We build robot and machine axes and need a brushless industrial servo motor with a holding brake, supplied with one half of a jaw coupling on its shaft.
It will drive one axis directly and must hold that axis when the power fails.

1. Volume: 3,000 a year. This is a mid-priced product: cost matters, but not ahead of running life.
2. Torque: 11 N m continuous at standstill, 8.5 N m at 3,000 rpm (2.7 kW), and 40 N m peak.
3. Our amplifier gives 400 V, 6 A continuous and 24 A peak, plus 24 V for the brake. It reads a two-pole resolver (7 V, 8 kHz) and a normally closed thermal contact.
4. Our cables end in M23 plugs: power with 4 + 4 poles, signal with 12.
5. Without power it must hold at least 10 N m, free of play.
6. Machine face: flange after FF165, spigot 130 j6 x 3.5 mm, four 11 mm holes on a 165 mm circle. Shaft end 24 k6 x 50 mm, smooth, with an M8 centre thread.
7. The coupling half mates with our size 24 spider: 55 mm across, four jaws 14 mm high. It must carry peak torque without play and come off on site.
8. Shaft loads at the tip: 730 N radial with 210 N axial, either way. Life 20,000 h at 3,000 rpm without regreasing, in any position.
9. Room: 290 mm behind the mounting face and 160 mm square. Connectors may reach 95 mm from the axis on one side. Mass up to 14 kg.
10. Turning inertia, with brake and coupling half: up to 22 kg cm².
11. Surroundings: 5 to 40 °C, dust and oil mist. IP65 for the body, IP64 at the shaft.
12. The resolver must be replaceable without taking the rotor out.
13. The maker turns, mills, grinds, winds and assembles in house. Outside suppliers offer castings, forgings, extrusions, pressings, mouldings, sheet work, plating and paint.

# The design

## What the loads ask for

The rotor must give 11 N m from 6 A and 40 N m from 24 A. At 3,000 rpm its voltage must stay under 400 V.

The tip load sets the front bearing. The bearing centres are 199.7 mm apart and the tip is 73.3 mm in front of the front one. The front bearing therefore carries 730 × 273 / 199.7 = 998 N and the rear one 268 N.

Inertia, not length, limits the rotor's diameter.

## Main choices

| Choice | Taken | Alternative | Why it loses |
|---|---|---|---|
| Rotor | 66 mm over the magnets, 90 mm stack | 80 mm, 61 mm stack for the same gap shear | Core and magnet inertia grows by about 6 kg cm²; the total reaches about 25 against 22 |
| Brake | Behind the front shield | At the rear | It would sit in the way of the resolver and load the light rear shield |
| Front bearing | 3305, double-row angular-contact | 6305 | Its play lets inward thrust open the brake gap too far |
| Coupling fixing | Slit cone and clamping ring | Shrunk hub | It does not come off on site |
| Housing | Extruded profile | Cast body | It needs a large die and draft along 223 mm |

The front brake has a price: its leads must pass the armature and the stator.

## Getting 11 N m from 6 A

At 11 N m the gap shear is 11 / (2π × 0.033² × 0.09) = 18 kPa. The machine has six poles and 18 slots. Nine coils of 52 turns each span 60°, with three in series per phase.

With a sinusoidal gap field of about 0.93 T peak, a pole carries 1.9 mWb and a phase links 0.29 Wb. Torque is then 1.5 × 3 × 0.29 × 8.5 A peak = 11.1 N m. The line voltage at 3,000 rpm is about 335 V, which leaves some 60 V for the winding's drop.

Current density is 6 / 0.785 = 7.6 A/mm², so heat is the limit. A 145 °C thermostat is tied into the rear end winding.

Twelve magnets 3.5 mm thick lie in two rows. The rows are stepped by 10°, half a slot pitch, which cancels the main cogging ripple. At full speed each magnet pulls outward with about 92 N. Glue and a 0.4 mm glass bandage hold it; alone, the bandage would see about 5 MPa of the several hundred it can bear. The running gap is 0.6 mm.

## Keeping the stack tight in a hot housing

The stack is 112.2 mm across in a 112 M7 bore. With the housing at 120 °C and the stack at 130 °C, expansion takes about 0.12 mm and leaves at least 0.08 mm, less the sheets' tolerance. The 7.5 mm wall then presses with some 6 MPa. Even 1 MPa on the three quarters of the bore between the lead channels would hold about 160 N m at friction 0.12, against 40 at peak, so no pin is needed.

The housing's corners are turned to 142 mm behind the flange. Left at 160 mm, they would foul the heads of the mounting screws.

## Shaft, bearings and brake gap

The front bearing is fixed and the 6204 at the rear floats. A wave spring pushes the rear one forward with 130 N. With the shaft down, 210 N outward and 39 N of rotor weight, the 3305 sees P ≈ 998 + 0.78 × 379 = 1.29 kN. With C about 30 kN that gives about 69,000 h.

Inward thrust above 130 N, or about 90 N with the shaft up, overcomes the spring and takes up the front bearing's play. With a 6305 the brake gap could then widen to an estimated 0.55 mm, 0.7 mm at worst. The brake closes a gap of up to 0.5 mm; beyond that the axis can fall. The 3305 holds the shaft both ways with at most 0.04 mm of play. Set to 0.35 mm at most, with 0.05 mm of end play in the shield and 0.02 mm for heat, the gap stays within 0.35 + 0.05 + 0.04 + 0.02 = 0.46 mm.

A lip seal in the front shield runs on the shoulder ring, with its spring side outward. A bare 0.25 mm gap and the bearing's contact seals would stop splashes, but not oil that gathers there with the shaft up; it could reach the brake, which then slips. The lip rubs at 5 m/s, so the ring is hard chromed and ground. The brake's screws start in the same recess, so thread lock goes under their heads too.

The shaft's highest bending stress is about 35 MPa, in the 24.4 mm groove under the front bearing's rear edge. Peak torsion there is 14 MPa. Even with a notch factor of 3 the two together reach about 130 MPa, against some 250 MPa of bending fatigue strength for C45.

The bought permanent-magnet brake holds 12 N m. Its hub is pressed on 0.05 mm tight (at the loosest 0.017 mm, good for some 60 N m), so it has no key and no play. A selected shim sets the open gap to 0.3 mm. The shim behind the front bearing is stainless: magnetic steel there would let the coil's flux close through bearing and shaft.

## Gripping a smooth shaft end

Four M5 screws at 6 N m pull about 24 kN. On a 4° cone with friction 0.12 this gives about 125 kN of radial force. The grip is 0.12 × 125 kN × 12 mm ≈ 180 N m, less what it takes to bend the collet.

## Materials and processes at 3,000 a year

| Pieces | Material | Process | What it asks of the shape |
|---|---|---|---|
| Housing | Aluminium 6063-T6 | Extruded, sawn, turned, tapped | One profile, with lead channels in the corners |
| Front shield | Aluminium A356 | Gravity die cast, machined | 12 mm ribs feed the thick hub and bosses |
| Rear shield, cover | Aluminium A380 | Pressure die cast, machined | 3 mm walls, draft, little stock |
| Stator and rotor sheets | M400-50A | Progressive die, bonded | Bore and outline cut together |
| Slot liners | PET film faced with aramid paper (facing not in the model yet) | Laser cut, folded hot | One open fold |
| Slot wedges | Same laminate | Cut from formed U profile | Constant section |
| Shaft | C45 | Turned, milled, ground | Grooves beside the ground seats |
| Shoulder ring | C45 | Turned, hard chromed, ground | Both ends faced, plain outside for the seal's lip |
| Rotor end plates, securing rings | Aluminium 6061-T6 | Turned | Round only |
| Resolver disc, cleats | 11SMnPb30 | Turned, zinc plated | Round only |
| Brake conduit | Stainless 304 | Tube bent | One bend |
| Coupling hub | Aluminium 7075-T6 | Turned, milled, slit, anodised | Cone and bore in one chucking |
| Clamping ring | 42CrMo4 | Turned, tapped | Plain taper |
| Cover gasket | FKM | Die cut | Flat |

The main bought parts are the bearings, brake, resolver, magnets, wire, connectors, thermostat, wave spring, keys, shims, seals and screws. Turning, milling, grinding, winding and assembly stay in house; the other work goes outside.

## Leads that let the cover come off

The brake's leads run in a 3 mm steel tube past the armature and along a housing channel to a socket behind the stack. Phase and brake leads share one snap-in socket in the rear shield; the thermostat has another. The resolver carries its own.

The two angled M23 receptacles sit on the cover. Their leads loop round the resolver, so the cover can lie aside while they are plugged. The earth lead ends on the rear shield.

## Order of assembly, and service

1. Bond, line, wind and varnish the stator, then shrink the housing on at 200 °C.
2. Build the rotor on its shaft. Bandage the magnets and fit the securing rings.
3. Fit bearing, shim and brake to the front shield. Shim the armature set on the shaft, balance the rotor, and press on the rear bearing.
4. Press the front end on by its inner ring, check the brake gap, and add the shoulder ring and the shaft seal.
5. Lower the rotor into the stator, plug in the brake, and fit wave spring and rear shield.
6. Fit the resolver, turn it to zero, and lock its three cleats.
7. Connect and close the cover, then clamp on the coupling hub.

To change the resolver, lay the cover aside, pull the resolver's plug, and remove three cleats and one disc. The rotor stays in, and the new resolver's zero is set again.

## Check against the brief

| Target | Verdict |
|---|---|
| 11 N m standstill, 8.5 N m at 3,000 rpm | To be tested: 11.1 N m by flux, and heat in 40 °C air decides |
| 40 N m peak | To be tested: 24 A gives 44 N m before saturation, estimated at a tenth |
| 400 V supply | To be measured at 8.5 N m: about 335 V induced at full speed, some 350 V with the winding's drop, up to a tenth more with cold magnets; peak torque is available only below full speed |
| Resolver, thermal contact, M23 plugs | Met: two-pole, 7 V, 8 kHz; normally closed; 4 + 4 and 12 poles |
| Hold 10 N m without play | To be tested: 12 N m rated; inward thrust widens the gap to 0.46 mm at most, and the brake closes up to 0.5 mm |
| Flange and shaft end | Met: 130 j6 × 3.5 mm, four 11 mm holes on 165 mm; 24 k6 × 50 mm, M8 |
| Coupling | Grip met: about 180 N m against 40; two jack threads free the ring. Not shown: the spider's fit between the jaws and round the shaft end, which stands 4 mm past them; try one before release |
| 730 N and 210 N, 20,000 h | To be tested: the front bearing's fatigue life is about 69,000 h; grease life, to be worked out from the measured bearing temperature, and the lip seal's wear decide |
| Room | Met: 273 of 290 mm behind the face; 142 of 160 mm square, connectors to 84 of 95 mm |
| 14 kg | Met: the pieces sum to about 13.1 kg |
| 22 kg cm² | Met: about 19 (core and magnets 10.3, brake 4.1, coupling half 1.4, the rest 2.8) |
| IP65, IP64 | To be tested |
| Resolver service | Met |
| Cost | Not costed; parts and hours have to be priced for 3,000 a year |

Both these weak spots stay open:

- The lip seal is untried. If it leaks with the shaft up, oil can reach the brake, which then slips. Before release its tightness under standing oil, drag and wear have to be tested. A worn seal comes out to the front once the coupling hub is off.
- Winding inductance is estimated at 12 mH between phases, so it has to be measured, and the buyer asked whether the amplifier's current loop can be set to that value.

design.py (build123d, millimetres) builds the pieces and their assembly, and ends with product, the parts list, where each made piece names the folder of its shop programs. Its other words: bodies: what moves as one, the first standing still; joins: how the copies of a body hold; joints: a tree, each at 0 in the pose drawn; flexible: thin and springy; cables: drawn only; order: each copy with the way it comes from, and how far; show: about six seconds of the product at work; in_place: wound, tied or threaded where it sits; yearly: how many are made in a year; spec: the ratings, loads, sizes and flows of such a product; drives: what moves each axis; tools: tool points with their payload; tolerances: datums, sizes and fits that matter, by piece. Part 1 of 3:

FILE: design.py
import functools
import math

from build123d import *


# ---------------------------------------------------------------- flange and shaft end
FACE_Z = 273  # the mounting face
FLANGE, FLANGE_T, FLANGE_CORNER_D = 142, 11, 188  # IEC 60072 flange FF165
SPIGOT_D, SPIGOT_H = 130, 3.5  # j6
MOUNT_CIRCLE, MOUNT_HOLE, MOUNT_CHAMFER = 165, 11, 0.7
RECESS_D, RECESS_FLOOR_D, RECESS_FLOOR = 111, 108, -0.5  # the shaft's shoulder, in the mounting face's plane, stands proud of this floor
END_D, END_L, END_CHAMFER = 24, 50, 1  # DIN 748 shaft end, k6, without a key
CENTRE_THREAD, CENTRE_DEPTH, CENTRE_DRILL, CENTRE_MOUTH = 8, 19, 25, 9.5  # DIN 332 centre hole
DIAGONAL = 45
LEAD_IN = 0.5
EDGE_BREAK = 0.4  # on the cut edges of shields and housing that a hand meets
PITCH = {3: 0.5, 4: 0.7, 5: 0.8, 8: 1.25}
CORE = {3: 2.5, 4: 3.3, 5: 4.2, 8: 6.8}
CLEARANCE = {3: 3.4, 4: 4.5, 5: 5.5}
DRILL_POINT = 140

# ---------------------------------------------------------------- rear cover and connectors
COVER, COVER_H, COVER_CORNER, COVER_WALL = 96, 31.8, 11, 3
COVER_CIRCLE, COVER_EAR, COVER_NOTCH = 104, 5, 5.5
COVER_PILOT_D, COVER_PILOT_H, COVER_PLAY = 86.6, 2.5, 0.4
PAD_W, PAD_Y, PAD_STOCK, PAD_FROM = 58, 49.5, 1.05, 1.8  # the connectors' seat
PAD_THREAD, PAD_DRILL = 4.3, 5.1  # blind, as these holes lie outside the connectors' O-rings
GASKET_T, GASKET_FITTED, SHIM_D = 1.5, 1.2, 8  # four shims stop the cover at a squeeze of 20%
CONNECTOR_X, CONNECTOR_Y, CONNECTOR_Z = 14.25, 71, 16
CONNECTOR_FLANGE, CONNECTOR_FLANGE_T, CONNECTOR_PITCH, CONNECTOR_BORE = 28, 2.5, 22.6, 16  # M23 receptacle with holes on a circle of 32: the screws' heads pass its elbow
NECK_D, NECK_H, SWIVEL_D, SWIVEL_H = 21, 7, 19, 5
BARREL_D, BARREL_BORE = 25.5, 19
MOUTH_D, MOUTH_BORE, MOUTH_L, MOUTH_END = 23, 20, 11, 39  # M23 x 1 for the cable plug's nut, drawn plain
INSERT_BACK, INSERT_L, PIN_L = 16, 14, 7
BARREL_H = CONNECTOR_Y - PAD_Y

# ---------------------------------------------------------------- housing
BODY, BODY_CORNER_D, BODY_BLEND = 127, 160, 4
RELIEF_D, RELIEF_L, RELIEF_RUN_OUT, RELIEF_ROOT = 142, 57, 10, 8
REAR_Z = COVER_H + GASKET_FITTED
REAR_RIM = 6
HOUSING_Z = REAR_Z + REAR_RIM
HOUSING_L = FACE_Z - FLANGE_T - HOUSING_Z
REGISTER_D, REGISTER_L, REGISTER_PLAY = 120, 8, 0.06
PROFILE_BORE, SHOULDER_L = 110, 3
CHANNEL_R, CHANNEL_ANGLE = 59.5, 24  # lead channels in the corners
VOID_R, VOID_ANGLES = (62.5, 68), (6, 18)  # hollows of the profile, each side of a diagonal
FRONT_CIRCLE, FRONT_POCKET_D, FRONT_POCKET = 131, 9.5, 7
REAR_CIRCLE = 143
HOUSING_THREAD, HOUSING_DRILL = 14, 17
SEAL_CORD, SEAL_GROOVE_D, SEAL_GROOVE_W, SEAL_GROOVE_AT = 2, 117, 2.8, 2.2
REGISTER_BORE = 111  # inside the shields' register rings

# ---------------------------------------------------------------- stator
STACK_Z, STACK_L, SHEET = 83, 90, 0.5
SHEETS = round(STACK_L / SHEET)
STATOR_D, STATOR_BORE, SHRINK = 112, 68, 0.2  # a housing at 120 C on a stack at 130 C loses 0.12 of this shrink fit
NOTCH_R, NOTCH_DEPTH = 6, 1.2  # behind a tooth: it clocks the sheets, and widens the way of the brake's conduit
SLOTS, POLES = 18, 6
SLOT_MOUTH, SLOT_FROM, SLOT_TO, SLOT_CORNER, TOOTH = 2.5, 35, 49, 1.5, 5.8
LINER_T, LINER_CUFF = 0.25, 3
WEDGE_T, WEDGE_LEG, WEDGE_BEND = 0.5, 3.5, 0.5  # a U whose legs lap the liner, which runs up to the tooth tips
COILS, COIL_SPAN, FIRST_COIL = SLOTS // 2, 360 / POLES, 0
LEG_OVERHANG, BUNDLE_D, BUNDLE_R = 3.5, 8.4, 43
END_TURN = [(BUNDLE_R, 0, 0), (BUNDLE_R, 0, 14), (32, 8, 19), (55, 36, 17), (64, 47, 7), (BUNDLE_R, COIL_SPAN, 14), (BUNDLE_R, COIL_SPAN, 0)]  # radius, angle, height
CREST, LACING_W, LACING_T = 0.41, 2.5, 0.3  # CREST: how far along an end turn it lies level
TAPED, TAPE_T, TAPE_PLAY = (0.51, 0.93), 0.2, 0.04  # TAPED: the share of an end turn that lies against the next phase
THERMOSTAT_D, THERMOSTAT_L, THERMOSTAT_COIL = 4.5, 10, 5

# ---------------------------------------------------------------- rotor
CORE_D, CORE_BORE, CORE_PRESS = 58.9, 28, 0.04
ROTOR_HOLE, BALANCE_HOLE, ROTOR_HOLE_CIRCLE = 9, 9.2, 42  # the two holes across from the keyway are larger, and balance what the key leaves empty
MAGNET_T, MAGNET_ANGLE, MAGNET_L, MAGNET_ROWS, MAGNET_GLUE = 3.5, 48, 44.5, 2, 0.05  # the rows leave 1 of the core's length free
NIB_H, NIB_PLAY = 1, 0.3  # a nib between two poles locates their magnets; its play is in degrees a side
SKEW = 360 / SLOTS / MAGNET_ROWS  # the nibs are half of this off the keyway, and the front half of the sheets is turned over
ROTOR_D, BANDAGE_T = CORE_D + 2 * (MAGNET_GLUE + MAGNET_T), 0.4
PUTTY_T, PUTTY_H, PUTTY_ANGLE = 2.5, 4, 30
PLATE_T, PLATE_L, PLATE_RIM_D, PLATE_RIM_BORE, PLATE_RAMP = 3, 10, 64, 57, (1.5, 4)
SECURING_T, SECURING_LIP_D, SECURING_PLAY = 1, 60, 0.2

# ---------------------------------------------------------------- bearings, brake, resolver
FRONT_BEARING, REAR_BEARING = (25, 62, 25.4, 36.6), (20, 47, 14, 28.6)  # 3305 and 6204: bore, outside, width, inner ring
BALL_D = {FRONT_BEARING: 9.5, REAR_BEARING: 7.9}
BALL_ROWS = {FRONT_BEARING: (-5.9, 5.9), REAR_BEARING: (0,)}  # from the bearing's middle
BEARING_DEPTH, BEARING_RELIEF_D, BEARING_RELIEF = 10.6, 54, 1
FRONT_BEARING_Z = FACE_Z - BEARING_DEPTH - FRONT_BEARING[2]
SHOULDER_D, SHOULDER_PRESS, SHOULDER_GAP, SHOULDER_EDGE = 32, 0.03, 0.25, 0.3  # the pressed ring that locks the inner ring and is the shaft end's shoulder
PASSAGE_D = SHOULDER_D + 2 * SHOULDER_GAP
SHAFT_SEAL, SHAFT_SEAL_PRESS = (SHOULDER_D, 45, 7), 0.1  # bore, outside, width; it runs on the shoulder ring
SHAFT_SEAL_Z = RECESS_FLOOR - LEAD_IN - SHAFT_SEAL[2]  # its seat, from the mounting face
BEARING_SHIM, BRAKE_SHIM = (50.1, 61.9, 1.3), (32.1, 45, 0.5)  # DIN 988: bore, outside, and the middle one of the thicknesses to choose from
BRAKE_CIRCLE, BRAKE_SCREWS, BRAKE_POCKET_D, BRAKE_POCKET = 75, 6, 6.5, 12.4
BRAKE_D, BRAKE_BORE, BRAKE_L, BRAKE_PILOT, BRAKE_GAP = 96, 42, 25, 2, 0.3  # the brake works with a gap of 0.2 to 0.5
BRAKE_BACK, BRAKE_RECESS, BRAKE_POLE_D, BRAKE_YOKE_BORE, BRAKE_LINING_T = 9, 4, 54, 86, 3
BRAKE_MAGNET_BORE, BRAKE_MAGNET_D, BRAKE_MAGNET_T = 44, 61, 3  # NdFeB, no larger than the coil can cancel at the poles
ARMATURE_T, ARMATURE_BORE, BRAKE_SPRING_T, BRAKE_DISC_T, BRAKE_DISC_D, BRAKE_HUB_D, BRAKE_HUB_L = 4.5, 46, 0.6, 3.7, 78, 40, 24
BRAKE_HUB_BORE, BRAKE_HUB_PRESS = 32, 0.05  # H7/s6, without a key, and so without backlash; the end of this seat is the front bearing's abutment
RIVET_CIRCLE, RIVETS, RIVET_D, RIVET_HEAD_D, RIVET_HEAD_T, RIVET_GRIP = 66, 6, 4, 7, 1.2, 2.3
PIN_D, PIN_LENGTH, PIN_OUT, PIN_CIRCLE, PIN_HOLE, PIN_HOLE_DEPTH = 3, 10, 5, 87, 3.3, 6  # the dowel that clocks the yoke to the shield
BRAKE_Z = FRONT_BEARING_Z - BEARING_SHIM[2] - BRAKE_PILOT  # the yoke's back seats on the shield
ARMATURE_Z = BRAKE_Z - BRAKE_L - BRAKE_GAP - ARMATURE_T
BRAKE_HUB_Z = round(ARMATURE_Z - BRAKE_SPRING_T - BRAKE_DISC_T, 3)
CONDUIT_D, CONDUIT_WALL, CONDUIT_BEND, CONDUIT_R, CONDUIT_ANGLE = 3, 0.3, 8, 57.4, 310  # the tube that takes the brake's leads past armature and stator; one end lies in the coil's potting, the other in its socket's collar
CONDUIT_TOP, CONDUIT_END = BRAKE_Z - 18.5, 74
WAVE_SEAT, WAVE_GAP, WAVE_T, WAVE_SQUEEZE, WAVE_D, WAVE_BORE, WAVES = 8, 2, 0.46, 0.3, 46.6, 39, 4
REAR_BEARING_Z = REAR_Z + WAVE_SEAT + WAVE_GAP
RESOLVER_D, RESOLVER_BODY_D, RESOLVER_BORE, RESOLVER_L, RESOLVER_COLLAR = 52.4, 48, 34, 26, 7.5  # size 21
RESOLVER_ROTOR_D, RESOLVER_SHAFT_D, RESOLVER_SEAT, LEDGE_D = 33.2, 17, 4, 39
RESOLVER_Z = REAR_Z + RESOLVER_SEAT - RESOLVER_L
CLEAT_CIRCLE, CLEAT_D, CLEAT_FOOT_D, CLEAT_T, CLEATS, FIRST_CLEAT = 61, 12, 8, 2, 3, 30
CLEAT_STEP, CLEAT_BITE = RESOLVER_COLLAR - RESOLVER_SEAT - COVER_PILOT_H, 0.4  # the foot stops short by twice the tolerances: the cleat tips onto its heel, and its rim always bears on the collar
CLEAT_FOOT = CLEAT_STEP - CLEAT_BITE
DISC_D, DISC_T, DISC_SINK_D = 22, 4, 11.2  # countersink for ISO 10642 M5
EARTH_R, EARTH_ANGLE, EARTH_WASHER_T = 38, 60, 0.5
BOSS_THREAD, BOSS_DRILL = 8, 10

# ---------------------------------------------------------------- plugs inside the motor
POWER_PLUG, THERMOSTAT_PLUG, RESOLVER_PLUG, BRAKE_PLUG = (14, 10, 2.4), (8, 6, 2.4), (10, 5, 1), (5.5, 3.4, 1)  # width, depth, corner
POWER_PLACE, THERMOSTAT_PLACE, RESOLVER_PLACE = (36.5, 90), (37.5, 128), (26.5, 110)  # radius and angle: across from the receptacles, so that the cover can lie aside
SOCKET_BACK, SOCKET_OUT, SOCKET_EAR, SOCKET_BARB, SOCKET_PLAY = 6, 3.5, 1.5, 0.5, 0.1
SOCKET_ARM_L, SOCKET_ARM_T, SOCKET_SLIT = 7, 0.7, 0.3  # a barb's arm, from its root to the catch
PLUG_NOSE, PLUG_GRIP, PLUG_WALL = 6, 8, 0.8

# ---------------------------------------------------------------- shaft but for its end
SHAFT_Z = RESOLVER_Z + 1
SHAFT_L = FACE_Z + END_L - SHAFT_Z
COLLAR_D, ABUTMENT_D, UNDERCUT_W, UNDERCUT = 36, 26, 2, 0.3
K6, K6_BAND, SLIP = 0.01, [-0.008, 0.005], 0.02  # a k6 seat is drawn at the middle of its band
TAIL_THREAD, TAIL_DRILL, TAIL_MOUTH = 11, 14, 6.5
SHAFT_STEPS = [  # diameter, and the height at which that step ends
    (RESOLVER_SHAFT_D - SLIP, RESOLVER_Z + RESOLVER_L),
    (REAR_BEARING[0] + K6, REAR_BEARING_Z + REAR_BEARING[2]),
    (ABUTMENT_D, STACK_Z - PLATE_T - 4),
    (CORE_BORE + CORE_PRESS, STACK_Z + STACK_L + PLATE_T),
    (COLLAR_D, BRAKE_HUB_Z - BRAKE_SHIM[2]),
    (BRAKE_HUB_BORE + BRAKE_HUB_PRESS, FRONT_BEARING_Z),
    (FRONT_BEARING[0] + K6, FACE_Z),
    (END_D + K6, FACE_Z + END_L),
]
SEATS = (0, 1, 3, 5, 6, 7)  # the steps that are ground
CORE_KEY, RESOLVER_KEY = (8, 7, 80, 4, 3.3), (3, 3, 10, 1.8, 1.4)  # DIN 6885 A: width, height, length, depth in the shaft and in the hub
CORE_KEY_PLAY = 0.1  # the core's fit only centres it; its key, bedded in epoxy, carries the torque
KEYWAYS = [(CORE_KEY, CORE_BORE / 2 - CORE_KEY[3], STACK_Z + STACK_L / 2), (RESOLVER_KEY, RESOLVER_SHAFT_D / 2 - RESOLVER_KEY[3], RESOLVER_Z + RESOLVER_L / 2)]  # key, floor, middle; in line, so that the resolver is clocked to the poles

# ---------------------------------------------------------------- coupling hub
HUB_D, HUB_L, HUB_FLANGE, HUB_TURN = 55, 32, 12, 5.5  # the end of its cone stops on the shaft's shoulder
HUB_LINE_AT, HUB_LINE_W, HUB_LINE_DEPTH = 4, 0.6, 0.2  # the fine groove round its flange
JAWS, JAW_H, JAW_BORE, JAW_CHAMFER, JAW_ROOT = 4, 14, 35.5, 0.8, 1
GAP_L, GAP_W, GAP_CIRCLE = 28, 22, 44  # the room for the spider's teeth between two jaws
HUB_CIRCLE, HUB_SCREW_ANGLE, HUB_POCKET_D, HUB_POCKET, JACK_ANGLE = 41, -29, 9.5, 5.5, -60.5
CONE_D, CONE_ANGLE, SLIT_W, SLIT_L = 28.7, 4, 1, 18  # the cone is a slit collet
HUB_BORE, HUB_BORE_BAND = 24.03, [-0.01, 0.011]  # 24 F7: with its screws loose the hub slides on the shaft end
CONE_SQUEEZE = 0.06  # the ring, drawn up by 0.4, takes up the bore's play and then squeezes the collet on the shaft
RING_FROM, RING_T, RING_CHAMFER = 3, 15, 0.8

# ---------------------------------------------------------------- castings
GRAVITY_STOCK, GRAVITY_DRAFT = 1.5, 3
DIE_STOCK, DIE_DRAFT, CORE_DRAFT, CORE_PIN_D = 0.5, 1.5, 3, 3
FRONT_WEB, FRONT_HUB_D, FRONT_BOSS_D = 5, 73, 10
FRONT_RIB = FRONT_BOSS_D + 2  # as wide as a boss's root: the flange feeds hub and bosses through the ribs while they freeze
REAR_WEB, REAR_HUB_D, REAR_HUB_TOP_D, REAR_BOSS_D, REAR_BOSS_H, REAR_RIB = 3, 58, 55, 7.5, 12, 2


def tan(angle):
    return math.tan(math.radians(angle))


def polar(radius, angle, z=0.0):
    return Vector(radius * math.cos(math.radians(angle)), radius * math.sin(math.radians(angle)), z)


def outline(points, plane=Plane.XY):
    """A closed sketch through (x, y) corners; a third number rounds that corner."""
    with BuildSketch(plane) as sketch:
        Polygon(*[p[:2] for p in points], align=None)
        for p in points:
            if len(p) == 3:
                fillet(sketch.vertices().sort_by_distance((p[0], p[1], 0))[0], p[2])
    return sketch.sketch


def half_section(points):
    """The section of a round piece through (radius, z) corners."""
    return outline(points, Plane.XZ)


def tube_section(bore, outside, z0, z1, edge=0.0):
    r0, r1 = bore / 2, outside / 2
    if not edge:
        return half_section([(r0, z0), (r1, z0), (r1, z1), (r0, z1)])
    return half_section([(r0 + edge, z0), (r1 - edge, z0), (r1, z0 + edge), (r1, z1 - edge), (r1 - edge, z1), (r0 + edge, z1), (r0, z1 - edge), (r0, z0 + edge)])


def sector(r0, r1, a0, a1, corner=0.0):
    """A piece of a ring between two radii and two angles."""
    with BuildSketch() as sketch:
        with BuildLine():
            ThreePointArc(polar(r0, a0), polar(r0, (a0 + a1) / 2), polar(r0, a1))
            Line(polar(r0, a1), polar(r1, a1))
            ThreePointArc(polar(r1, a1), polar(r1, (a0 + a1) / 2), polar(r1, a0))
            Line(polar(r1, a0), polar(r0, a0))
        make_face()
        if corner:
            fillet(sketch.vertices(), corner)
    return sketch.sketch


def clipped_square(side, corner_d, z=0.0, blend=0.0):
    """A square whose corners end on a circle."""
    with BuildSketch(Plane.XY.offset(z)) as sketch:
        Rectangle(side, side)
        Circle(corner_d / 2, mode=Mode.INTERSECT)
        if blend:
            fillet(sketch.vertices(), blend)
    return sketch.sketch


def tapped_hole(d, thread, drill, mouth=None):
    """What drill, countersink and tap take away under z = 0."""
    mouth, core = mouth or d + 0.6, CORE[d] / 2
    with BuildPart() as hole:
        revolve(half_section([(0, 0), (mouth / 2, 0), (d / 2, (d - mouth) / 2), (d / 2, -thread), (core, -thread), (core, -drill), (0, -drill - core / tan(DRILL_POINT / 2))]), Axis.Z)
    return hole.part


def underside(z):
    return Plane(origin=(0, 0, z), x_dir=(1, 0, 0), z_dir=(0, 0, -1))


def rim_edges(part, z):
    """The outline of a piece's widest flat face at height z."""
    faces = part.faces().filter_by(Plane.XY).filter_by_position(Axis.Z, z - 0.01, z + 0.01)
    return max(faces, key=lambda face: face.bounding_box().diagonal).outer_wire().edges()


def register(seat, way):
    """A shield's register with its O-ring groove, from the face at seat toward way (+1 or -1)."""
    r, groove = (REGISTER_D - REGISTER_PLAY) / 2, SEAL_GROOVE_D / 2
    rows = [(r, 0), (r, SEAL_GROOVE_AT), (groove, SEAL_GROOVE_AT), (groove, SEAL_GROOVE_AT + SEAL_GROOVE_W), (r, SEAL_GROOVE_AT + SEAL_GROOVE_W), (r, REGISTER_L - LEAD_IN), (r - LEAD_IN, REGISTER_L)]
    return [(x, seat + way * z) for x, z in rows]


# ================================================================ housing
def housing_profile():
    with BuildSketch() as profile:
        add(clipped_square(BODY, BODY_CORNER_D, blend=BODY_BLEND))
        Circle(PROFILE_BORE / 2, mode=Mode.SUBTRACT)
        with PolarLocations(0, 4, DIAGONAL):
            add(sector(PROFILE_BORE / 2 - 3, CHANNEL_R, -CHANNEL_ANGLE / 2, CHANNEL_ANGLE / 2, 2), mode=Mode.SUBTRACT)
            add(sector(*VOID_R, *VOID_ANGLES, 2), mode=Mode.SUBTRACT)
            add(sector(*VOID_R, -VOID_ANGLES[1], -VOID_ANGLES[0], 2), mode=Mode.SUBTRACT)
    return profile.sketch


SEAT_FROM = STACK_Z - HOUSING_Z
SEAT_TO = SEAT_FROM + STACK_L + 2
SEAL_LEAD_IN = (0.6, 1.6)
HOUSING_FRONT_BORE = [(REGISTER_D / 2 + SEAL_LEAD_IN[0], HOUSING_L), (REGISTER_D / 2, HOUSING_L - SEAL_LEAD_IN[1]), (REGISTER_D / 2, SEAT_TO), (STATOR_D / 2 + 1, SEAT_TO), (STATOR_D / 2, SEAT_TO - 2), (STATOR_D / 2, SEAT_FROM)]
HOUSING_REAR_BORE = [(REGISTER_D / 2 + SEAL_LEAD_IN[0], 0), (REGISTER_D / 2, SEAL_LEAD_IN[1]), (REGISTER_D / 2, SEAT_FROM - SHOULDER_L)]
HOUSING_RELIEF = [(RELIEF_D / 2, HOUSING_L), (RELIEF_D / 2, HOUSING_L - RELIEF_L, RELIEF_ROOT), (BODY_CORNER_D / 2 + 1, HOUSING_L - RELIEF_L - RELIEF_RUN_OUT)]


def make_housing():
    with BuildPart() as housing:
        extrude(housing_profile(), HOUSING_L)
        chamfer(rim_edges(housing, 0), EDGE_BREAK)
        revolve(half_section([(0, HOUSING_L), *HOUSING_FRONT_BORE, (0, SEAT_FROM)]), Axis.Z, mode=Mode.SUBTRACT)
        revolve(half_section([(0, 0), *HOUSING_REAR_BORE, (0, SEAT_FROM - SHOULDER_L)]), Axis.Z, mode=Mode.SUBTRACT)
        revolve(half_section([*HOUSING_RELIEF, (HOUSING_RELIEF[-1][0], HOUSING_L)]), Axis.Z, mode=Mode.SUBTRACT)
        hole = tapped_hole(5, HOUSING_THREAD, HOUSING_DRILL)
        for face, circle in ((Plane.XY.offset(HOUSING_L), FRONT_CIRCLE), (underside(0), REAR_CIRCLE)):
            with Locations(face), PolarLocations(circle / 2, 4, DIAGONAL):
                add(hole, mode=Mode.SUBTRACT)
    return housing.part


# ================================================================ front shield: z = 0 is the mounting face
FRONT_HUB_END = round(BRAKE_Z - FACE_Z, 3)
FRONT_FACE = [(SHAFT_SEAL[1] / 2 + LEAD_IN, RECESS_FLOOR), (RECESS_FLOOR_D / 2, RECESS_FLOOR), (RECESS_D / 2, SPIGOT_H), (SPIGOT_D / 2 - LEAD_IN, SPIGOT_H), (SPIGOT_D / 2, SPIGOT_H - LEAD_IN), (SPIGOT_D / 2, 0)]
FRONT_BORE = [(FRONT_BEARING[1] / 2 + LEAD_IN, FRONT_HUB_END), (FRONT_BEARING[1] / 2, FRONT_HUB_END + LEAD_IN), (FRONT_BEARING[1] / 2, -BEARING_DEPTH), (BEARING_RELIEF_D / 2, -BEARING_DEPTH),
              (BEARING_RELIEF_D / 2, BEARING_RELIEF - BEARING_DEPTH), (PASSAGE_D / 2, BEARING_RELIEF - BEARING_DEPTH), (PASSAGE_D / 2, SHAFT_SEAL_Z),
              (SHAFT_SEAL[1] / 2, SHAFT_SEAL_Z), (SHAFT_SEAL[1] / 2, RECESS_FLOOR - LEAD_IN)]
FRONT_PARTING = -FLANGE_T - GRAVITY_STOCK
PIN_PLACE = polar(PIN_CIRCLE / 2, 0)


def sharp_corners(sketch):
    pairs = [pair for face in sketch.faces() for edges in [face.outer_wire().order_edges()] for pair in zip(edges, [*edges[1:], edges[0]])]
    return [sketch.vertices().sort_by_distance(a @ 1)[0] for a, b in pairs if (a % 1).get_angle(b % 0) > 1]


def pockets(plan, z, depth, corner):
    """Cored hollows with draft and round corners, sunk from height z by depth (down if negative)."""
    with BuildPart() as hollows:
        with BuildSketch(Plane.XY.offset(z) if depth > 0 else underside(z)) as mouths:
            add(plan if depth > 0 else mirror(plan, Plane.XZ, mode=Mode.PRIVATE))
            fillet(sharp_corners(mouths), corner + abs(depth) * tan(CORE_DRAFT) + 0.3)
        extrude(amount=abs(depth), taper=CORE_DRAFT)
        fillet(hollows.edges().group_by(Axis.Z)[-1 if depth > 0 else 0], corner)
    return hollows.part


def front_shield_room():
    """The cored hollows: six pockets between ribs, and the rough bore."""
    s = GRAVITY_STOCK
    with BuildSketch() as plan:
        Circle(REGISTER_BORE / 2 - 1)
        Circle(FRONT_HUB_D / 2 + 1, mode=Mode.SUBTRACT)
        with PolarLocations(0, BRAKE_SCREWS // 2, angular_range=180):
            Rectangle(REGISTER_BORE, FRONT_RIB, mode=Mode.SUBTRACT)
    with BuildPart() as room:
        add(pockets(plan.sketch, FRONT_PARTING, -FRONT_WEB - FRONT_PARTING, 1.5))
        bore_r, relief_r, passage_r, roof = FRONT_BEARING[1] / 2 - s, BEARING_RELIEF_D / 2 - s, PASSAGE_D / 2 - s, BEARING_RELIEF - BEARING_DEPTH - s
        hub_end, seal_r, seal_floor = FRONT_HUB_END - s, SHAFT_SEAL[1] / 2 - s, SHAFT_SEAL_Z + s
        revolve(half_section([(0, hub_end), (bore_r, hub_end), (bore_r - 1, -BEARING_DEPTH - s, 1.5), (relief_r, -BEARING_DEPTH - s), (relief_r - BEARING_RELIEF, roof),
                              (passage_r, roof), (passage_r - 0.2, seal_floor), (seal_r - 0.4, seal_floor), (seal_r, s), (0, s)]), Axis.Z)
    return room.part


@functools.cache
def front_shield_casting():
    s, lean = GRAVITY_STOCK, tan(GRAVITY_DRAFT)
    hub_end, ring_end, ring_r, room_r = FRONT_HUB_END - s, -FLANGE_T - REGISTER_L - s, REGISTER_D / 2 + s, REGISTER_BORE / 2
    spigot_r = SPIGOT_D / 2 + s
    with BuildPart() as casting:
        grow = 2 * s + (FLANGE_T + 2 * s) * lean
        extrude(clipped_square(FLANGE + grow, FLANGE_CORNER_D + grow, FRONT_PARTING), FLANGE_T + 2 * s, taper=GRAVITY_DRAFT)
        revolve(half_section([(0, 0), (spigot_r + SPIGOT_H + s, 0), (spigot_r, SPIGOT_H + s), (RECESS_D / 2 - s, SPIGOT_H + s), (RECESS_FLOOR_D / 2 - s, s, 2), (0, s)]), Axis.Z)
        revolve(half_section([(room_r - 1, FRONT_PARTING), (ring_r + 3, FRONT_PARTING), (ring_r + 0.3, FRONT_PARTING - 2.7), (ring_r, ring_end), (room_r - 0.5, ring_end)]), Axis.Z)
        with BuildSketch(underside(FRONT_PARTING)) as hub:
            Circle((FRONT_HUB_D + 1) / 2)
            with PolarLocations(0, BRAKE_SCREWS // 2, angular_range=180):
                SlotCenterToCenter(PIN_CIRCLE, FRONT_BOSS_D + 1)
            fillet(sharp_corners(hub), 2)
        extrude(amount=FRONT_PARTING - hub_end, taper=GRAVITY_DRAFT)
        add(front_shield_room(), mode=Mode.SUBTRACT)
    return casting.part


def make_front_shield():
    with BuildPart() as shield:
        add(front_shield_casting())
        ring = register(-FLANGE_T, -1)
        hub_r = (REGISTER_BORE + PIN_CIRCLE + FRONT_BOSS_D) / 4
        revolve(half_section([*FRONT_BORE, *FRONT_FACE, (FLANGE_CORNER_D, 0), (FLANGE_CORNER_D, -FLANGE_T), *ring, (hub_r, ring[-1][1]), (hub_r, FRONT_HUB_END)]), Axis.Z, mode=Mode.INTERSECT)
        extrude(clipped_square(FLANGE, FLANGE_CORNER_D), -FRONT_HUB_END, both=True, mode=Mode.INTERSECT)
        chamfer(rim_edges(shield, 0) + rim_edges(shield, -FLANGE_T), EDGE_BREAK)
        for face, edge in ((Plane.XY, MOUNT_CHAMFER), (underside(-FLANGE_T), EDGE_BREAK)):
            with Locations(face), PolarLocations(MOUNT_CIRCLE / 2, 4, DIAGONAL):
                CounterSinkHole(MOUNT_HOLE / 2, MOUNT_HOLE / 2 + edge, counter_sink_angle=90)
        with PolarLocations(FRONT_CIRCLE / 2, 4, DIAGONAL):
            CounterBoreHole(CLEARANCE[5] / 2, FRONT_POCKET_D / 2, FRONT_POCKET)
            with Locations((0, 0, SPIGOT_H)):
                CounterSinkHole(CLEARANCE[5] / 2, FRONT_POCKET_D / 2 + EDGE_BREAK, counter_sink_angle=90)
        with Locations((0, 0, RECESS_FLOOR)), PolarLocations(BRAKE_CIRCLE / 2, BRAKE_SCREWS):
            CounterBoreHole(CLEARANCE[3] / 2, BRAKE_POCKET_D / 2, BRAKE_POCKET)
            CounterSinkHole(CLEARANCE[3] / 2, BRAKE_POCKET_D / 2 + EDGE_BREAK, counter_sink_angle=90)
        with Locations(underside(FRONT_HUB_END)), Locations(PIN_PLACE):
            CounterSinkHole(PIN_HOLE / 2, PIN_HOLE / 2 + LEAD_IN, PIN_HOLE_DEPTH, 90)
    return shield.part


# ================================================================ rear shield: z = 0 is the gasket's face
REAR_HUB_END = WAVE_SEAT + WAVE_GAP + REAR_BEARING[2]
REAR_BEARING_BORE = [(REAR_BEARING[1] / 2 + LEAD_IN, REAR_HUB_END), (REAR_BEARING[1] / 2, REAR_HUB_END - LEAD_IN), (REAR_BEARING[1] / 2, WAVE_SEAT), (LEDGE_D / 2, WAVE_SEAT), (LEDGE_D / 2, RESOLVER_SEAT)]
REAR_RESOLVER_BORE = [(RESOLVER_D / 2 + LEAD_IN, -COVER_PILOT_H), (RESOLVER_D / 2, LEAD_IN - COVER_PILOT_H), (RESOLVER_D / 2, RESOLVER_SEAT)]
REAR_PILOT = [(COVER_PILOT_D / 2 - LEAD_IN, -COVER_PILOT_H), (COVER_PILOT_D / 2, LEAD_IN - COVER_PILOT_H), (COVER_PILOT_D / 2, 0)]
CLEAT_PLACES = [polar(CLEAT_CIRCLE / 2, FIRST_CLEAT + k * 360 / CLEATS) for k in range(CLEATS)]
COVER_PLACES = [polar(COVER_CIRCLE / 2, DIAGONAL + k * 90) for k in range(4)]
EARTH_PLACE = polar(EARTH_R, EARTH_ANGLE)
WINDOWS = [(place, (w + 2 * SOCKET_PLAY, d + 2 * SOCKET_PLAY, corner + SOCKET_PLAY)) for place, (w, d, corner) in ((POWER_PLACE, POWER_PLUG), (THERMOSTAT_PLACE, THERMOSTAT_PLUG))]


@functools.cache
def rear_shield_casting():
    s = DIE_STOCK
    ring_r, ring_end, hub_end, pilot_end = REGISTER_D / 2 + s, REAR_RIM + REGISTER_L + s, REAR_HUB_END + s, -COVER_PILOT_H - s
    bore_r, seat_r, room_r, hub_r = REAR_BEARING[1] / 2 - s, RESOLVER_D / 2 - s, REGISTER_BORE / 2, REAR_HUB_D / 2
    with BuildSketch() as plan:
        Circle(room_r)
        Circle(hub_r, mode=Mode.SUBTRACT)
        with PolarLocations(CLEAT_CIRCLE / 2, CLEATS, FIRST_CLEAT):
            Circle(REAR_BOSS_D / 2, mode=Mode.SUBTRACT)
            Rectangle(room_r, REAR_RIB, align=(Align.MIN, Align.CENTER), mode=Mode.SUBTRACT)
        with PolarLocations(EARTH_R, 1, EARTH_ANGLE):
            Circle((REAR_BOSS_D + 1) / 2, mode=Mode.SUBTRACT)
            Rectangle(EARTH_R, REAR_RIB, align=(Align.MAX, Align.CENTER), mode=Mode.SUBTRACT)
        with PolarLocations(COVER_CIRCLE / 2, 4, DIAGONAL):
            Rectangle(REAR_BOSS_D + 1, REAR_BOSS_D + 1, align=(Align.MIN, Align.CENTER), mode=Mode.SUBTRACT)
            Circle((REAR_BOSS_D + 1) / 2, mode=Mode.SUBTRACT)
    with BuildPart() as casting:
        extrude(clipped_square(BODY, BODY_CORNER_D, -s, BODY_BLEND), REAR_RIM + 2 * s, taper=DIE_DRAFT)
        chamfer(rim_edges(casting, REAR_RIM + s), s + EDGE_BREAK)  # cast in; facing leaves the edge break
        revolve(tube_section(0, REGISTER_D, -s, REAR_RIM + s), Axis.Z, mode=Mode.SUBTRACT)
        revolve(half_section([
            (seat_r, pilot_end), (COVER_PILOT_D / 2 + s, pilot_end), (COVER_PILOT_D / 2 + s + 0.5, -s, 1), (ring_r + 1.5, -s), (ring_r + 1.5, REAR_RIM + s), (ring_r + 0.3, REAR_RIM + s + 1), (ring_r, ring_end),
            (room_r + 0.8, ring_end), (room_r, REAR_BOSS_H), (hub_r, REAR_BOSS_H), (REAR_HUB_TOP_D / 2, hub_end), (bore_r, hub_end),
            (bore_r - 0.6, WAVE_SEAT + s, 1), (LEDGE_D / 2 - s, WAVE_SEAT + s), (LEDGE_D / 2 - s - 0.3, RESOLVER_SEAT - s), (seat_r - 0.4, RESOLVER_SEAT - s, 1)]), Axis.Z)
        add(pockets(plan.sketch, REAR_BOSS_H, REAR_WEB - REAR_BOSS_H, 1), mode=Mode.SUBTRACT)
        with Locations((0, 0, -s)), Locations(*COVER_PLACES):
            Cone(CORE_PIN_D / 2, CORE_PIN_D / 2 - BOSS_THREAD * tan(DIE_DRAFT), BOSS_THREAD, align=(Align.CENTER, Align.CENTER, Align.MIN), mode=Mode.SUBTRACT)
    return casting.part


def make_rear_shield():
    with BuildPart() as shield:
        add(rear_shield_casting())
        ring = register(REAR_RIM, 1)
        hub_r = COVER_PILOT_D / 2
        revolve(half_section([*REAR_BEARING_BORE, *REAR_RESOLVER_BORE[::-1], *REAR_PILOT, (BODY, 0), (BODY, REAR_RIM), *ring, (hub_r, ring[-1][1]), (hub_r, REAR_HUB_END)]), Axis.Z, mode=Mode.INTERSECT)
        chamfer(rim_edges(shield, 0), EDGE_BREAK)
        with PolarLocations(REAR_CIRCLE / 2, 4, DIAGONAL):
            Hole(CLEARANCE[5] / 2)
        with BuildSketch():
            for (radius, angle), size in WINDOWS:
                with PolarLocations(radius, 1, angle):
                    RectangleRounded(*size, rotation=90)
        extrude(amount=REAR_BOSS_H, both=True, mode=Mode.SUBTRACT)
        for d, z, places in ((4, 0, COVER_PLACES), (4, -COVER_PILOT_H, [EARTH_PLACE]), (3, -COVER_PILOT_H, CLEAT_PLACES)):
            hole = tapped_hole(d, BOSS_THREAD, BOSS_DRILL)
            with Locations(*[Location(p) * underside(z).location for p in places]):
                add(hole, mode=Mode.SUBTRACT)
    return shield.part


# ================================================================ rear cover: z = 0 is the rear face of the motor
COVER_PARTING = COVER_H + DIE_STOCK
CONNECTOR_HOLES = [(side * CONNECTOR_X + u * CONNECTOR_PITCH / 2, CONNECTOR_Z + v * CONNECTOR_PITCH / 2) for side in (1, -1) for u in (1, -1) for v in (1, -1)]


def corner_notches(radius, z):
    """The four corners round the cover's screws, open to the outside."""
    with BuildSketch(Plane.XY.offset(z)) as notches:
        at = COVER_PLACES[0].X - radius + COVER / 4
        with GridLocations(2 * at, 2 * at, 2, 2):
            RectangleRounded(COVER / 2, COVER / 2, radius)
    return notches.sketch


@functools.cache
def cover_room():
    """What the die's core forms."""
    inside, bulge = COVER - 2 * COVER_WALL, (COVER_CIRCLE - COVER_PILOT_D - COVER_PLAY) / 2
    pad_wall = (inside - COVER_PILOT_D - COVER_PLAY) / 2
    with BuildPart() as room:
        with BuildSketch(Plane.XY.offset(COVER_PARTING)) as plan:
            with Locations((0, pad_wall / 2)):
                Rectangle(inside, inside - pad_wall)
            add(corner_notches(bulge, 0), mode=Mode.SUBTRACT)
            fillet([v for v in plan.vertices() if max(abs(v.X), abs(v.Y)) > COVER_PILOT_D / 2], 2.5)
        extrude(amount=COVER_WALL - COVER_PARTING, taper=DIE_DRAFT)
        fillet(room.faces().sort_by(Axis.Z)[0].edges(), 1.5)
    return room.part


@functools.cache
def cover_casting():
    with BuildPart() as notches:
        extrude(corner_notches(COVER_NOTCH, COVER_H - COVER_EAR), -COVER_H, taper=-DIE_DRAFT)
        fillet(notches.edges().group_by(Axis.Z)[-1], 1)
    with BuildPart() as casting:
        with BuildSketch(Plane.XY.offset(COVER_PARTING)):
            RectangleRounded(COVER, COVER, COVER_CORNER)
        extrude(amount=-COVER_PARTING, taper=DIE_DRAFT)
        fillet(casting.faces().sort_by(Axis.Z)[0].edges(), 1.5)
        add(notches.part, mode=Mode.SUBTRACT)
        with BuildSketch(Plane.XY.offset(COVER_PARTING)):
            with Locations((0, -PAD_Y - PAD_STOCK)):
                Rectangle(PAD_W + 2, 2 * COVER_WALL, align=(Align.CENTER, Align.MIN))
        extrude(amount=PAD_FROM - COVER_PARTING, taper=DIE_DRAFT)
        add(cover_room(), mode=Mode.SUBTRACT)
    return casting.part


def make_rear_cover():
    pad = Plane.XZ.offset(PAD_Y)
    with BuildPart() as cover:
        add(cover_casting())
        split(bisect_by=Plane.XY.offset(COVER_H), keep=Keep.BOTTOM)
        split(bisect_by=pad, keep=Keep.BOTTOM)
        with Locations(*COVER_PLACES):
            Hole(CLEARANCE[4] / 2)
        with BuildSketch(pad):
            with Locations((CONNECTOR_X, CONNECTOR_Z), (-CONNECTOR_X, CONNECTOR_Z)):
                Circle(CONNECTOR_BORE / 2)
        extrude(amount=-3 * COVER_WALL, mode=Mode.SUBTRACT)
        for d, depth in ((3, PAD_THREAD), (CORE[3], PAD_DRILL)):
            with BuildSketch(pad), Locations(*CONNECTOR_HOLES):
                Circle(d / 2)
            extrude(amount=-depth, mode=Mode.SUBTRACT)
    return cover.part


def make_cover_gasket():
    with BuildPart() as gasket:
        with BuildSketch():
            RectangleRounded(COVER, COVER, COVER_CORNER)
            Circle((COVER_PILOT_D + COVER_PLAY) / 2, mode=Mode.SUBTRACT)
            with Locations(*COVER_PLACES):
                Circle(SHIM_D / 2, mode=Mode.SUBTRACT)
        extrude(amount=GASKET_T)
    return gasket.part


# ================================================================ stator
def slot_half_width(x, inset=0.0):
    """Half the width of a slot between two parallel teeth, x from the axis."""
    return x * tan(180 / SLOTS) - (TOOTH / 2 + inset) / math.cos(math.pi / SLOTS)


def slot_lining(start, inset):
    """The slot's outline from start to its floor, inset from the iron."""
    floor = SLOT_TO - inset
    return [(start, -slot_half_width(start, inset)), (floor, -slot_half_width(floor, inset), SLOT_CORNER - inset), (floor, slot_half_width(floor, inset), SLOT_CORNER - inset), (start, slot_half_width(start, inset))]


SLOT = [(STATOR_BORE / 2 - 2, -SLOT_MOUTH / 2), (SLOT_FROM, -SLOT_MOUTH / 2), *slot_lining(SLOT_FROM, 0), (SLOT_FROM, SLOT_MOUTH / 2), (STATOR_BORE / 2 - 2, SLOT_MOUTH / 2)]
NOTCH_PLACE = polar(STATOR_D / 2 - NOTCH_DEPTH + NOTCH_R, CONDUIT_ANGLE)


def make_stator_lamination():
    slot = outline(SLOT)
    with BuildPart() as lamination:
        with BuildSketch():
            Circle((STATOR_D + SHRINK) / 2)
            Circle(STATOR_BORE / 2, mode=Mode.SUBTRACT)
            with PolarLocations(0, SLOTS):
                add(slot, mode=Mode.SUBTRACT)
            with Locations(NOTCH_PLACE):
                Circle(NOTCH_R, mode=Mode.SUBTRACT)
        extrude(amount=SHEET)
    return lamination.part


def make_slot_liner():
    with BuildPart() as liner:
        extrude(outline(slot_lining(SLOT_FROM, 0)), STACK_L / 2 + LINER_CUFF, both=True)
        extrude(outline(slot_lining(SLOT_FROM - 1, LINER_T)), STACK_L, both=True, mode=Mode.SUBTRACT)
    return liner.part


def wedge_lining(inset, end=SLOT_FROM + WEDGE_LEG):
    """The wedge's U from the tip of one leg to the other's, inset from its outside."""
    back, corner = SLOT_FROM + inset, WEDGE_BEND + WEDGE_T - inset
    tip, heel = (slot_half_width(x, LINER_T + inset) for x in (end, back))
    return [(end, tip), (back, heel, corner), (back, -heel, corner), (end, -tip)]


def make_slot_wedge():
    with BuildPart() as wedge:
        extrude(outline(wedge_lining(0)), STACK_L / 2 + LINER_CUFF, both=True)
        extrude(outline(wedge_lining(WEDGE_T, SLOT_TO)), STACK_L, both=True, mode=Mode.SUBTRACT)
    return wedge.part


@functools.cache
def end_turn(end=1):
    """The middle line of a coil's front (+1) or rear (-1) end: over the next slot and round the outside of the one after."""
    return Edge.make_bezier(*[polar(r, a, end * (z + STACK_L / 2 + LEG_OVERHANG)) for r, a, z in END_TURN])


def make_coil():
    leg = outline([*slot_lining(SLOT_FROM + WEDGE_LEG, LINER_T), *wedge_lining(WEDGE_T)])
    with BuildPart() as end:
        with BuildSketch(Plane(origin=end_turn() @ 0)):
            Circle(BUNDLE_D / 2)
        sweep(path=end_turn())
    with BuildPart() as coil:
        with BuildSketch():
            add(leg)
            add(leg, rotation=COIL_SPAN)
        extrude(amount=STACK_L / 2 + LEG_OVERHANG, both=True)
        add(end.part)
        mirror(end.part, Plane.XY)
    return coil.part


def make_phase_tape(end):
    """The insulation between two phases, on a coil's front (+1) or rear (-1) end turn."""
    path = end_turn(end).trim(*TAPED)
    with BuildPart() as tape:
        with BuildSketch(Plane(origin=path @ 0, z_dir=path % 0)):
            Circle(BUNDLE_D / 2 + TAPE_PLAY + TAPE_T)
            Circle(BUNDLE_D / 2 + TAPE_PLAY, mode=Mode.SUBTRACT)
        sweep(path=path)
    return tape.part


THERMOSTAT_X = (BUNDLE_D + THERMOSTAT_D) / 2


def make_thermostat():
    with BuildPart() as thermostat:
        Cylinder(THERMOSTAT_D / 2, THERMOSTAT_L)
        fillet(thermostat.edges().sort_by(Axis.Z)[0], 1.5)
    return thermostat.part


def make_lacing():
    with BuildPart() as lacing:
        revolve(tube_section(BUNDLE_D, BUNDLE_D + 2 * LACING_T, -LACING_W / 2, LACING_W / 2), Axis.Z)
    return lacing.part


def make_thermostat_lacing():
    """One loop round an end turn and the thermostat beside it."""
    slope = math.degrees(math.acos((BUNDLE_D - THERMOSTAT_D) / 2 / THERMOSTAT_X))
    with BuildPart() as lacing:
        with BuildSketch():
            for grow, mode in ((LACING_T, Mode.ADD), (0, Mode.SUBTRACT)):
                big, small, centre = BUNDLE_D / 2 + grow, THERMOSTAT_D / 2 + grow, Vector(THERMOSTAT_X, 0)
                with BuildLine():
                    ThreePointArc(polar(big, slope), (-big, 0), polar(big, -slope))
                    Line(polar(big, -slope), centre + polar(small, -slope))
                    ThreePointArc(centre + polar(small, -slope), centre + (small, 0), centre + polar(small, slope))
                    Line(centre + polar(small, slope), polar(big, slope))
                make_face(mode=mode)
        extrude(amount=LACING_W / 2, both=True)
    return lacing.part


# ================================================================ rotor
def shaft_profile(stock=0.0):
    """The shaft's outline from its tail; the seats carry stock for grinding."""
    points, z0 = [], 0
    for k, (d, top) in enumerate(SHAFT_STEPS):
        before = SHAFT_STEPS[k - 1][0] if k else 0
        after = SHAFT_STEPS[k + 1][0] if k + 1 < len(SHAFT_STEPS) else 0
        extra = stock if k in SEATS else 0
        r, z1 = d / 2 + extra, top - SHAFT_Z
        edge = extra + (LEAD_IN if after else END_CHAMFER)
        points += [(r - edge, z0), (r, z0 + edge)] if d > before else [(r, z0 - extra if before - d < 3 * LEAD_IN else z0)]
        points += [(r, z1)] if d < after else [(r, z1 - edge)] if d - after < 3 * LEAD_IN else [(r, z1 - edge), (r - edge, z1)]
        z0 = z1
    return points


SHAFT_GROOVES = [  # floor diameter, lower edge, width
    (RESOLVER_SHAFT_D - 2 * UNDERCUT, SHAFT_STEPS[0][1] - UNDERCUT_W, UNDERCUT_W),
    (REAR_BEARING[0] - 2 * UNDERCUT, SHAFT_STEPS[1][1] - UNDERCUT_W, UNDERCUT_W),
    (CORE_BORE - 2 * UNDERCUT, SHAFT_STEPS[3][1] - UNDERCUT_W, UNDERCUT_W),
    (BRAKE_HUB_BORE - 2 * UNDERCUT, SHAFT_STEPS[4][1], UNDERCUT_W),
    (FRONT_BEARING[0] - 2 * UNDERCUT, SHAFT_STEPS[5][1], UNDERCUT_W),
]


def make_shaft():
    with BuildPart() as shaft:
        revolve(half_section([(0, 0), *shaft_profile(), (0, SHAFT_L)]), Axis.Z)
        for d, z, width in SHAFT_GROOVES:
            revolve(tube_section(d, COLLAR_D + 2, z - SHAFT_Z, z - SHAFT_Z + width), Axis.Z, mode=Mode.SUBTRACT)
        for (width, height, length, _, _), floor, z in KEYWAYS:
            with BuildSketch(Plane.YZ.offset(floor)), Locations((0, z - SHAFT_Z)):
                SlotOverall(length, width, rotation=90)
            extrude(amount=height, mode=Mode.SUBTRACT)
        centre, tail = tapped_hole(CENTRE_THREAD, CENTRE_DEPTH, CENTRE_DRILL, CENTRE_MOUTH), tapped_hole(5, TAIL_THREAD, TAIL_DRILL, TAIL_MOUTH)
        with Locations((0, 0, SHAFT_L)):
            add(centre, mode=Mode.SUBTRACT)
        with Locations(underside(0)):
            add(tail, mode=Mode.SUBTRACT)
    return shaft.part


POLE_ANGLES = [(k + 0.5) * 360 / POLES for k in range(POLES)]
ROTOR_HOLES = [(BALANCE_HOLE if abs(angle - 180) < 360 / POLES else ROTOR_HOLE, polar(ROTOR_HOLE_CIRCLE / 2, angle)) for angle in POLE_ANGLES]
CORE_KEYWAY = [(CORE_BORE / 2 + x, side * (CORE_KEY[0] + CORE_KEY_PLAY) / 2, 0.3) for x, side in ((-2, -1), (CORE_KEY[4], -1), (CORE_KEY[4], 1), (-2, 1))]


def rotor_outline():
    """The core's rim, with a nib between each two poles."""
    half = (360 / POLES - MAGNET_ANGLE) / 2 - NIB_PLAY
    nib = sector(CORE_D / 2 - NIB_H, CORE_D / 2 + NIB_H, -half, half, 0.3)
    with BuildSketch() as rim:
        Circle(CORE_D / 2)
        with PolarLocations(0, POLES, SKEW / 2):
            add(nib)
    return rim.sketch


def make_rotor_lamination():
    rim, keyway = rotor_outline(), outline(CORE_KEYWAY)
    with BuildPart() as lamination:
        with BuildSketch():
            add(rim)
            Circle(CORE_BORE / 2, mode=Mode.SUBTRACT)
            add(keyway, mode=Mode.SUBTRACT)
            for d, place in ROTOR_HOLES:
                with Locations(place):
                    Circle(d / 2, mode=Mode.SUBTRACT)
        extrude(amount=SHEET)
    return lamination.part


def make_magnet():
    with BuildPart() as magnet:
        extrude(sector(ROTOR_D / 2 - MAGNET_T, ROTOR_D / 2, -MAGNET_ANGLE / 2, MAGNET_ANGLE / 2), MAGNET_L / 2, both=True)
    return magnet.part


PLATE_OUTSIDE = [(PLATE_RIM_D / 2 - 0.3, PLATE_L), (PLATE_RIM_D / 2, PLATE_L - 0.3), (PLATE_RIM_D / 2, PLATE_RAMP[1]), (ROTOR_D / 2, PLATE_RAMP[0]), (ROTOR_D / 2, 0)]
PLATE_INSIDE = [(PLATE_RIM_BORE / 2 + 0.3, PLATE_L), (PLATE_RIM_BORE / 2, PLATE_L - 0.3), (PLATE_RIM_BORE / 2, PLATE_T, 1), (CORE_BORE / 2 + 0.3, PLATE_T), (CORE_BORE / 2, PLATE_T - 0.3), (CORE_BORE / 2, 0.3), (CORE_BORE / 2 + 0.3, 0)]


def make_rotor_end_plate():
    with BuildPart() as plate:
        revolve(half_section([*PLATE_OUTSIDE, *PLATE_INSIDE[::-1]]), Axis.Z)
    return plate.part


def make_balancing_putty():
    """A dab inside an end plate's rim; the balancing machine gives its angle and its mass."""
    with BuildPart() as putty:
        extrude(sector(PLATE_RIM_BORE / 2 - PUTTY_T, PLATE_RIM_BORE / 2, -PUTTY_ANGLE / 2, PUTTY_ANGLE / 2, 1), PUTTY_H / 2, both=True)
    return putty.part


def make_bandage():
    end = [(r, z + STACK_L / 2) for r, z in [(PLATE_RIM_D / 2, PLATE_L - 1), *PLATE_OUTSIDE[2:4]]]
    inside = end + [(r, -z) for r, z in end[::-1]]
    with BuildPart() as bandage:
        revolve(half_section(inside + [(r + BANDAGE_T, z) for r, z in inside[::-1]]), Axis.Z)
    return bandage.part


SECURING_BORE = PLATE_RIM_D + 2 * BANDAGE_T + SECURING_PLAY

SECURING_D = PLATE_RIM_D + 2 * (BANDAGE_T + SECURING_T)
SECURING_L = PLATE_L - PLATE_RAMP[1] - 0.5
SECURING_INSIDE = [(SECURING_BORE / 2 + 0.3, -SECURING_L), (SECURING_BORE / 2, 0.6 - SECURING_L), (SECURING_BORE / 2, 0), (SECURING_LIP_D / 2, 0), (SECURING_LIP_D / 2, SECURING_T)]


def make_securing_ring():
    with BuildPart() as ring:
        revolve(half_section([*SECURING_INSIDE, (SECURING_D / 2, SECURING_T), (SECURING_D / 2, -SECURING_L)]), Axis.Z)
    return ring.part


def make_key(width, height, length):
    with BuildPart() as key:
        with BuildSketch(Plane.YZ):
            SlotOverall(length, width, rotation=90)
        extrude(amount=height)
    return key.part


# ================================================================ bearings
def ball_track(bearing, play):
    bore, outside, width, _ = bearing
    with BuildSketch(Plane.XZ) as track:
        with Locations(*[((bore + outside) / 4, width / 2 + row) for row in BALL_ROWS[bearing]]):
            Circle(BALL_D[bearing] / 2 + play)
    return track.sketch


def make_inner_ring(bearing):
    bore, _, width, shoulder = bearing
    with BuildPart() as ring:
        revolve(tube_section(bore, shoulder, 0, width), Axis.Z)
        revolve(ball_track(bearing, 0.03), Axis.Z, mode=Mode.SUBTRACT)
    return ring.part


def make_outer_ring(bearing):
    # with the balls and both seals as one solid
    _, outside, width, shoulder = bearing
    with BuildPart() as ring:
        revolve(tube_section(shoulder + 0.5, outside, 0, width, 0.3), Axis.Z)
        revolve(ball_track(bearing, 0), Axis.Z)
    return ring.part


SHOULDER_BORE = FRONT_BEARING[0] + K6 - SHOULDER_PRESS


def make_shoulder_ring():
    with BuildPart() as ring:
        revolve(tube_section(SHOULDER_BORE, SHOULDER_D, 0, BEARING_DEPTH, SHOULDER_EDGE), Axis.Z)
    return ring.part


def make_shaft_seal():
    # its spring side looks outward, to the oil; the lips are drawn just clear of the shoulder ring
    bore, outside, width = SHAFT_SEAL
    lip, rim = bore / 2 + 0.03, (outside + SHAFT_SEAL_PRESS) / 2
    with BuildPart() as seal:
        revolve(half_section([(lip, 0), (rim, 0), (rim, width), (rim - 2, width), (rim - 2, 1.5), (lip + 2.5, 1.5), (lip + 2.5, width - 1),
                              (lip + 1, width - 1), (lip, width - 2), (lip + 1, width - 3.5), (lip + 1, 1)]), Axis.Z)
    return seal.part


def make_wave_spring():
    # 3.8 high when free, 130 N in its gap; it is drawn a few tenths into the shield and the outer ring
    swing = (WAVE_GAP - WAVE_T) / 2 + WAVE_SQUEEZE
    rims = [Edge.make_spline([polar(d / 2, a, (WAVE_GAP - WAVE_T) / 2 + swing * math.cos(math.radians(WAVES * a))) for a in range(0, 360, 9)], periodic=True, parameters=list(range(41))) for d in (WAVE_BORE, WAVE_D)]
    with BuildPart() as spring:
        add(Solid.extrude(Face.make_surface_from_curves(*rims), (0, 0, WAVE_T)))
    return spring.part


# ================================================================ brake: z = 0 is the field unit's back
# It is drawn open, as when the motor runs; without current its magnet closes the gap
BRAKE_SHOULDER = -BRAKE_BACK - BRAKE_MAGNET_T
BRAKE_POLE_FLANGE = BRAKE_SHOULDER - 3


def make_brake_yoke():
    pilot_r = FRONT_BEARING[1] / 2 - SLIP
    with BuildPart() as yoke:
        revolve(half_section([(BEARING_RELIEF_D / 2, BRAKE_PILOT), (pilot_r - LEAD_IN, BRAKE_PILOT), (pilot_r, BRAKE_PILOT - LEAD_IN), (pilot_r, 0), (BRAKE_D / 2 - 1, 0), (BRAKE_D / 2, -1), (BRAKE_D / 2, -BRAKE_L),
                              (BRAKE_YOKE_BORE / 2, -BRAKE_L), (BRAKE_YOKE_BORE / 2, -BRAKE_BACK), (BRAKE_MAGNET_BORE / 2, -BRAKE_BACK), (BRAKE_MAGNET_BORE / 2, -BRAKE_RECESS), (BEARING_RELIEF_D / 2, -BRAKE_RECESS)]), Axis.Z)
        with PolarLocations(BRAKE_CIRCLE / 2, BRAKE_SCREWS):
            Hole(3 / 2, BOSS_THREAD)
        with Locations(PIN_PLACE):
            Hole((PIN_D - SLIP) / 2, PIN_LENGTH - PIN_OUT)
        with BuildSketch(Plane(origin=(0, 0, CONDUIT_TOP - BRAKE_Z), z_dir=polar(1, CONDUIT_ANGLE))):  # the leads' exit
            Circle(CONDUIT_D / 2 + SLIP)
        extrude(amount=BRAKE_D, mode=Mode.SUBTRACT)
    return yoke.part


def make_brake_magnet():
    with BuildPart() as magnet:
        revolve(tube_section(BRAKE_MAGNET_BORE, BRAKE_MAGNET_D, BRAKE_SHOULDER, -BRAKE_BACK), Axis.Z)
    return magnet.part


def make_brake_pole():
    flange_r = BRAKE_YOKE_BORE / 2 - 1
    with BuildPart() as pole:
        revolve(half_section([(BRAKE_BORE / 2, BRAKE_SHOULDER), (flange_r, BRAKE_SHOULDER), (flange_r, BRAKE_POLE_FLANGE), (BRAKE_POLE_D / 2, BRAKE_POLE_FLANGE), (BRAKE_POLE_D / 2, -BRAKE_L), (BRAKE_BORE / 2, -BRAKE_L)]), Axis.Z)
    return pole.part


def make_brake_coil():
    with BuildPart() as coil:
        revolve(tube_section(BRAKE_POLE_D, BRAKE_YOKE_BORE, BRAKE_LINING_T - BRAKE_L, BRAKE_POLE_FLANGE), Axis.Z)
    return coil.part


def make_brake_lining():
    with BuildPart() as lining:
        revolve(tube_section(BRAKE_POLE_D, BRAKE_YOKE_BORE, -BRAKE_L, BRAKE_LINING_T - BRAKE_L), Axis.Z)
    return lining.part


RIVET_PLACES = [polar(RIVET_CIRCLE / 2, k * 360 / RIVETS) for k in range(RIVETS)]  # by turns to the armature and to the hub
RIVET_ROOM = RIVET_HEAD_D + 1


def make_brake_armature():
    with BuildPart() as armature:
        revolve(tube_section(ARMATURE_BORE, BRAKE_D, 0, ARMATURE_T, 0.3), Axis.Z)
        with Locations((0, 0, ARMATURE_T)), Locations(*RIVET_PLACES[0::2]):
            CounterBoreHole(RIVET_D / 2, RIVET_ROOM / 2, ARMATURE_T - RIVET_GRIP)
        with Locations(*RIVET_PLACES[1::2]):
            Hole(RIVET_ROOM / 2)
    return armature.part
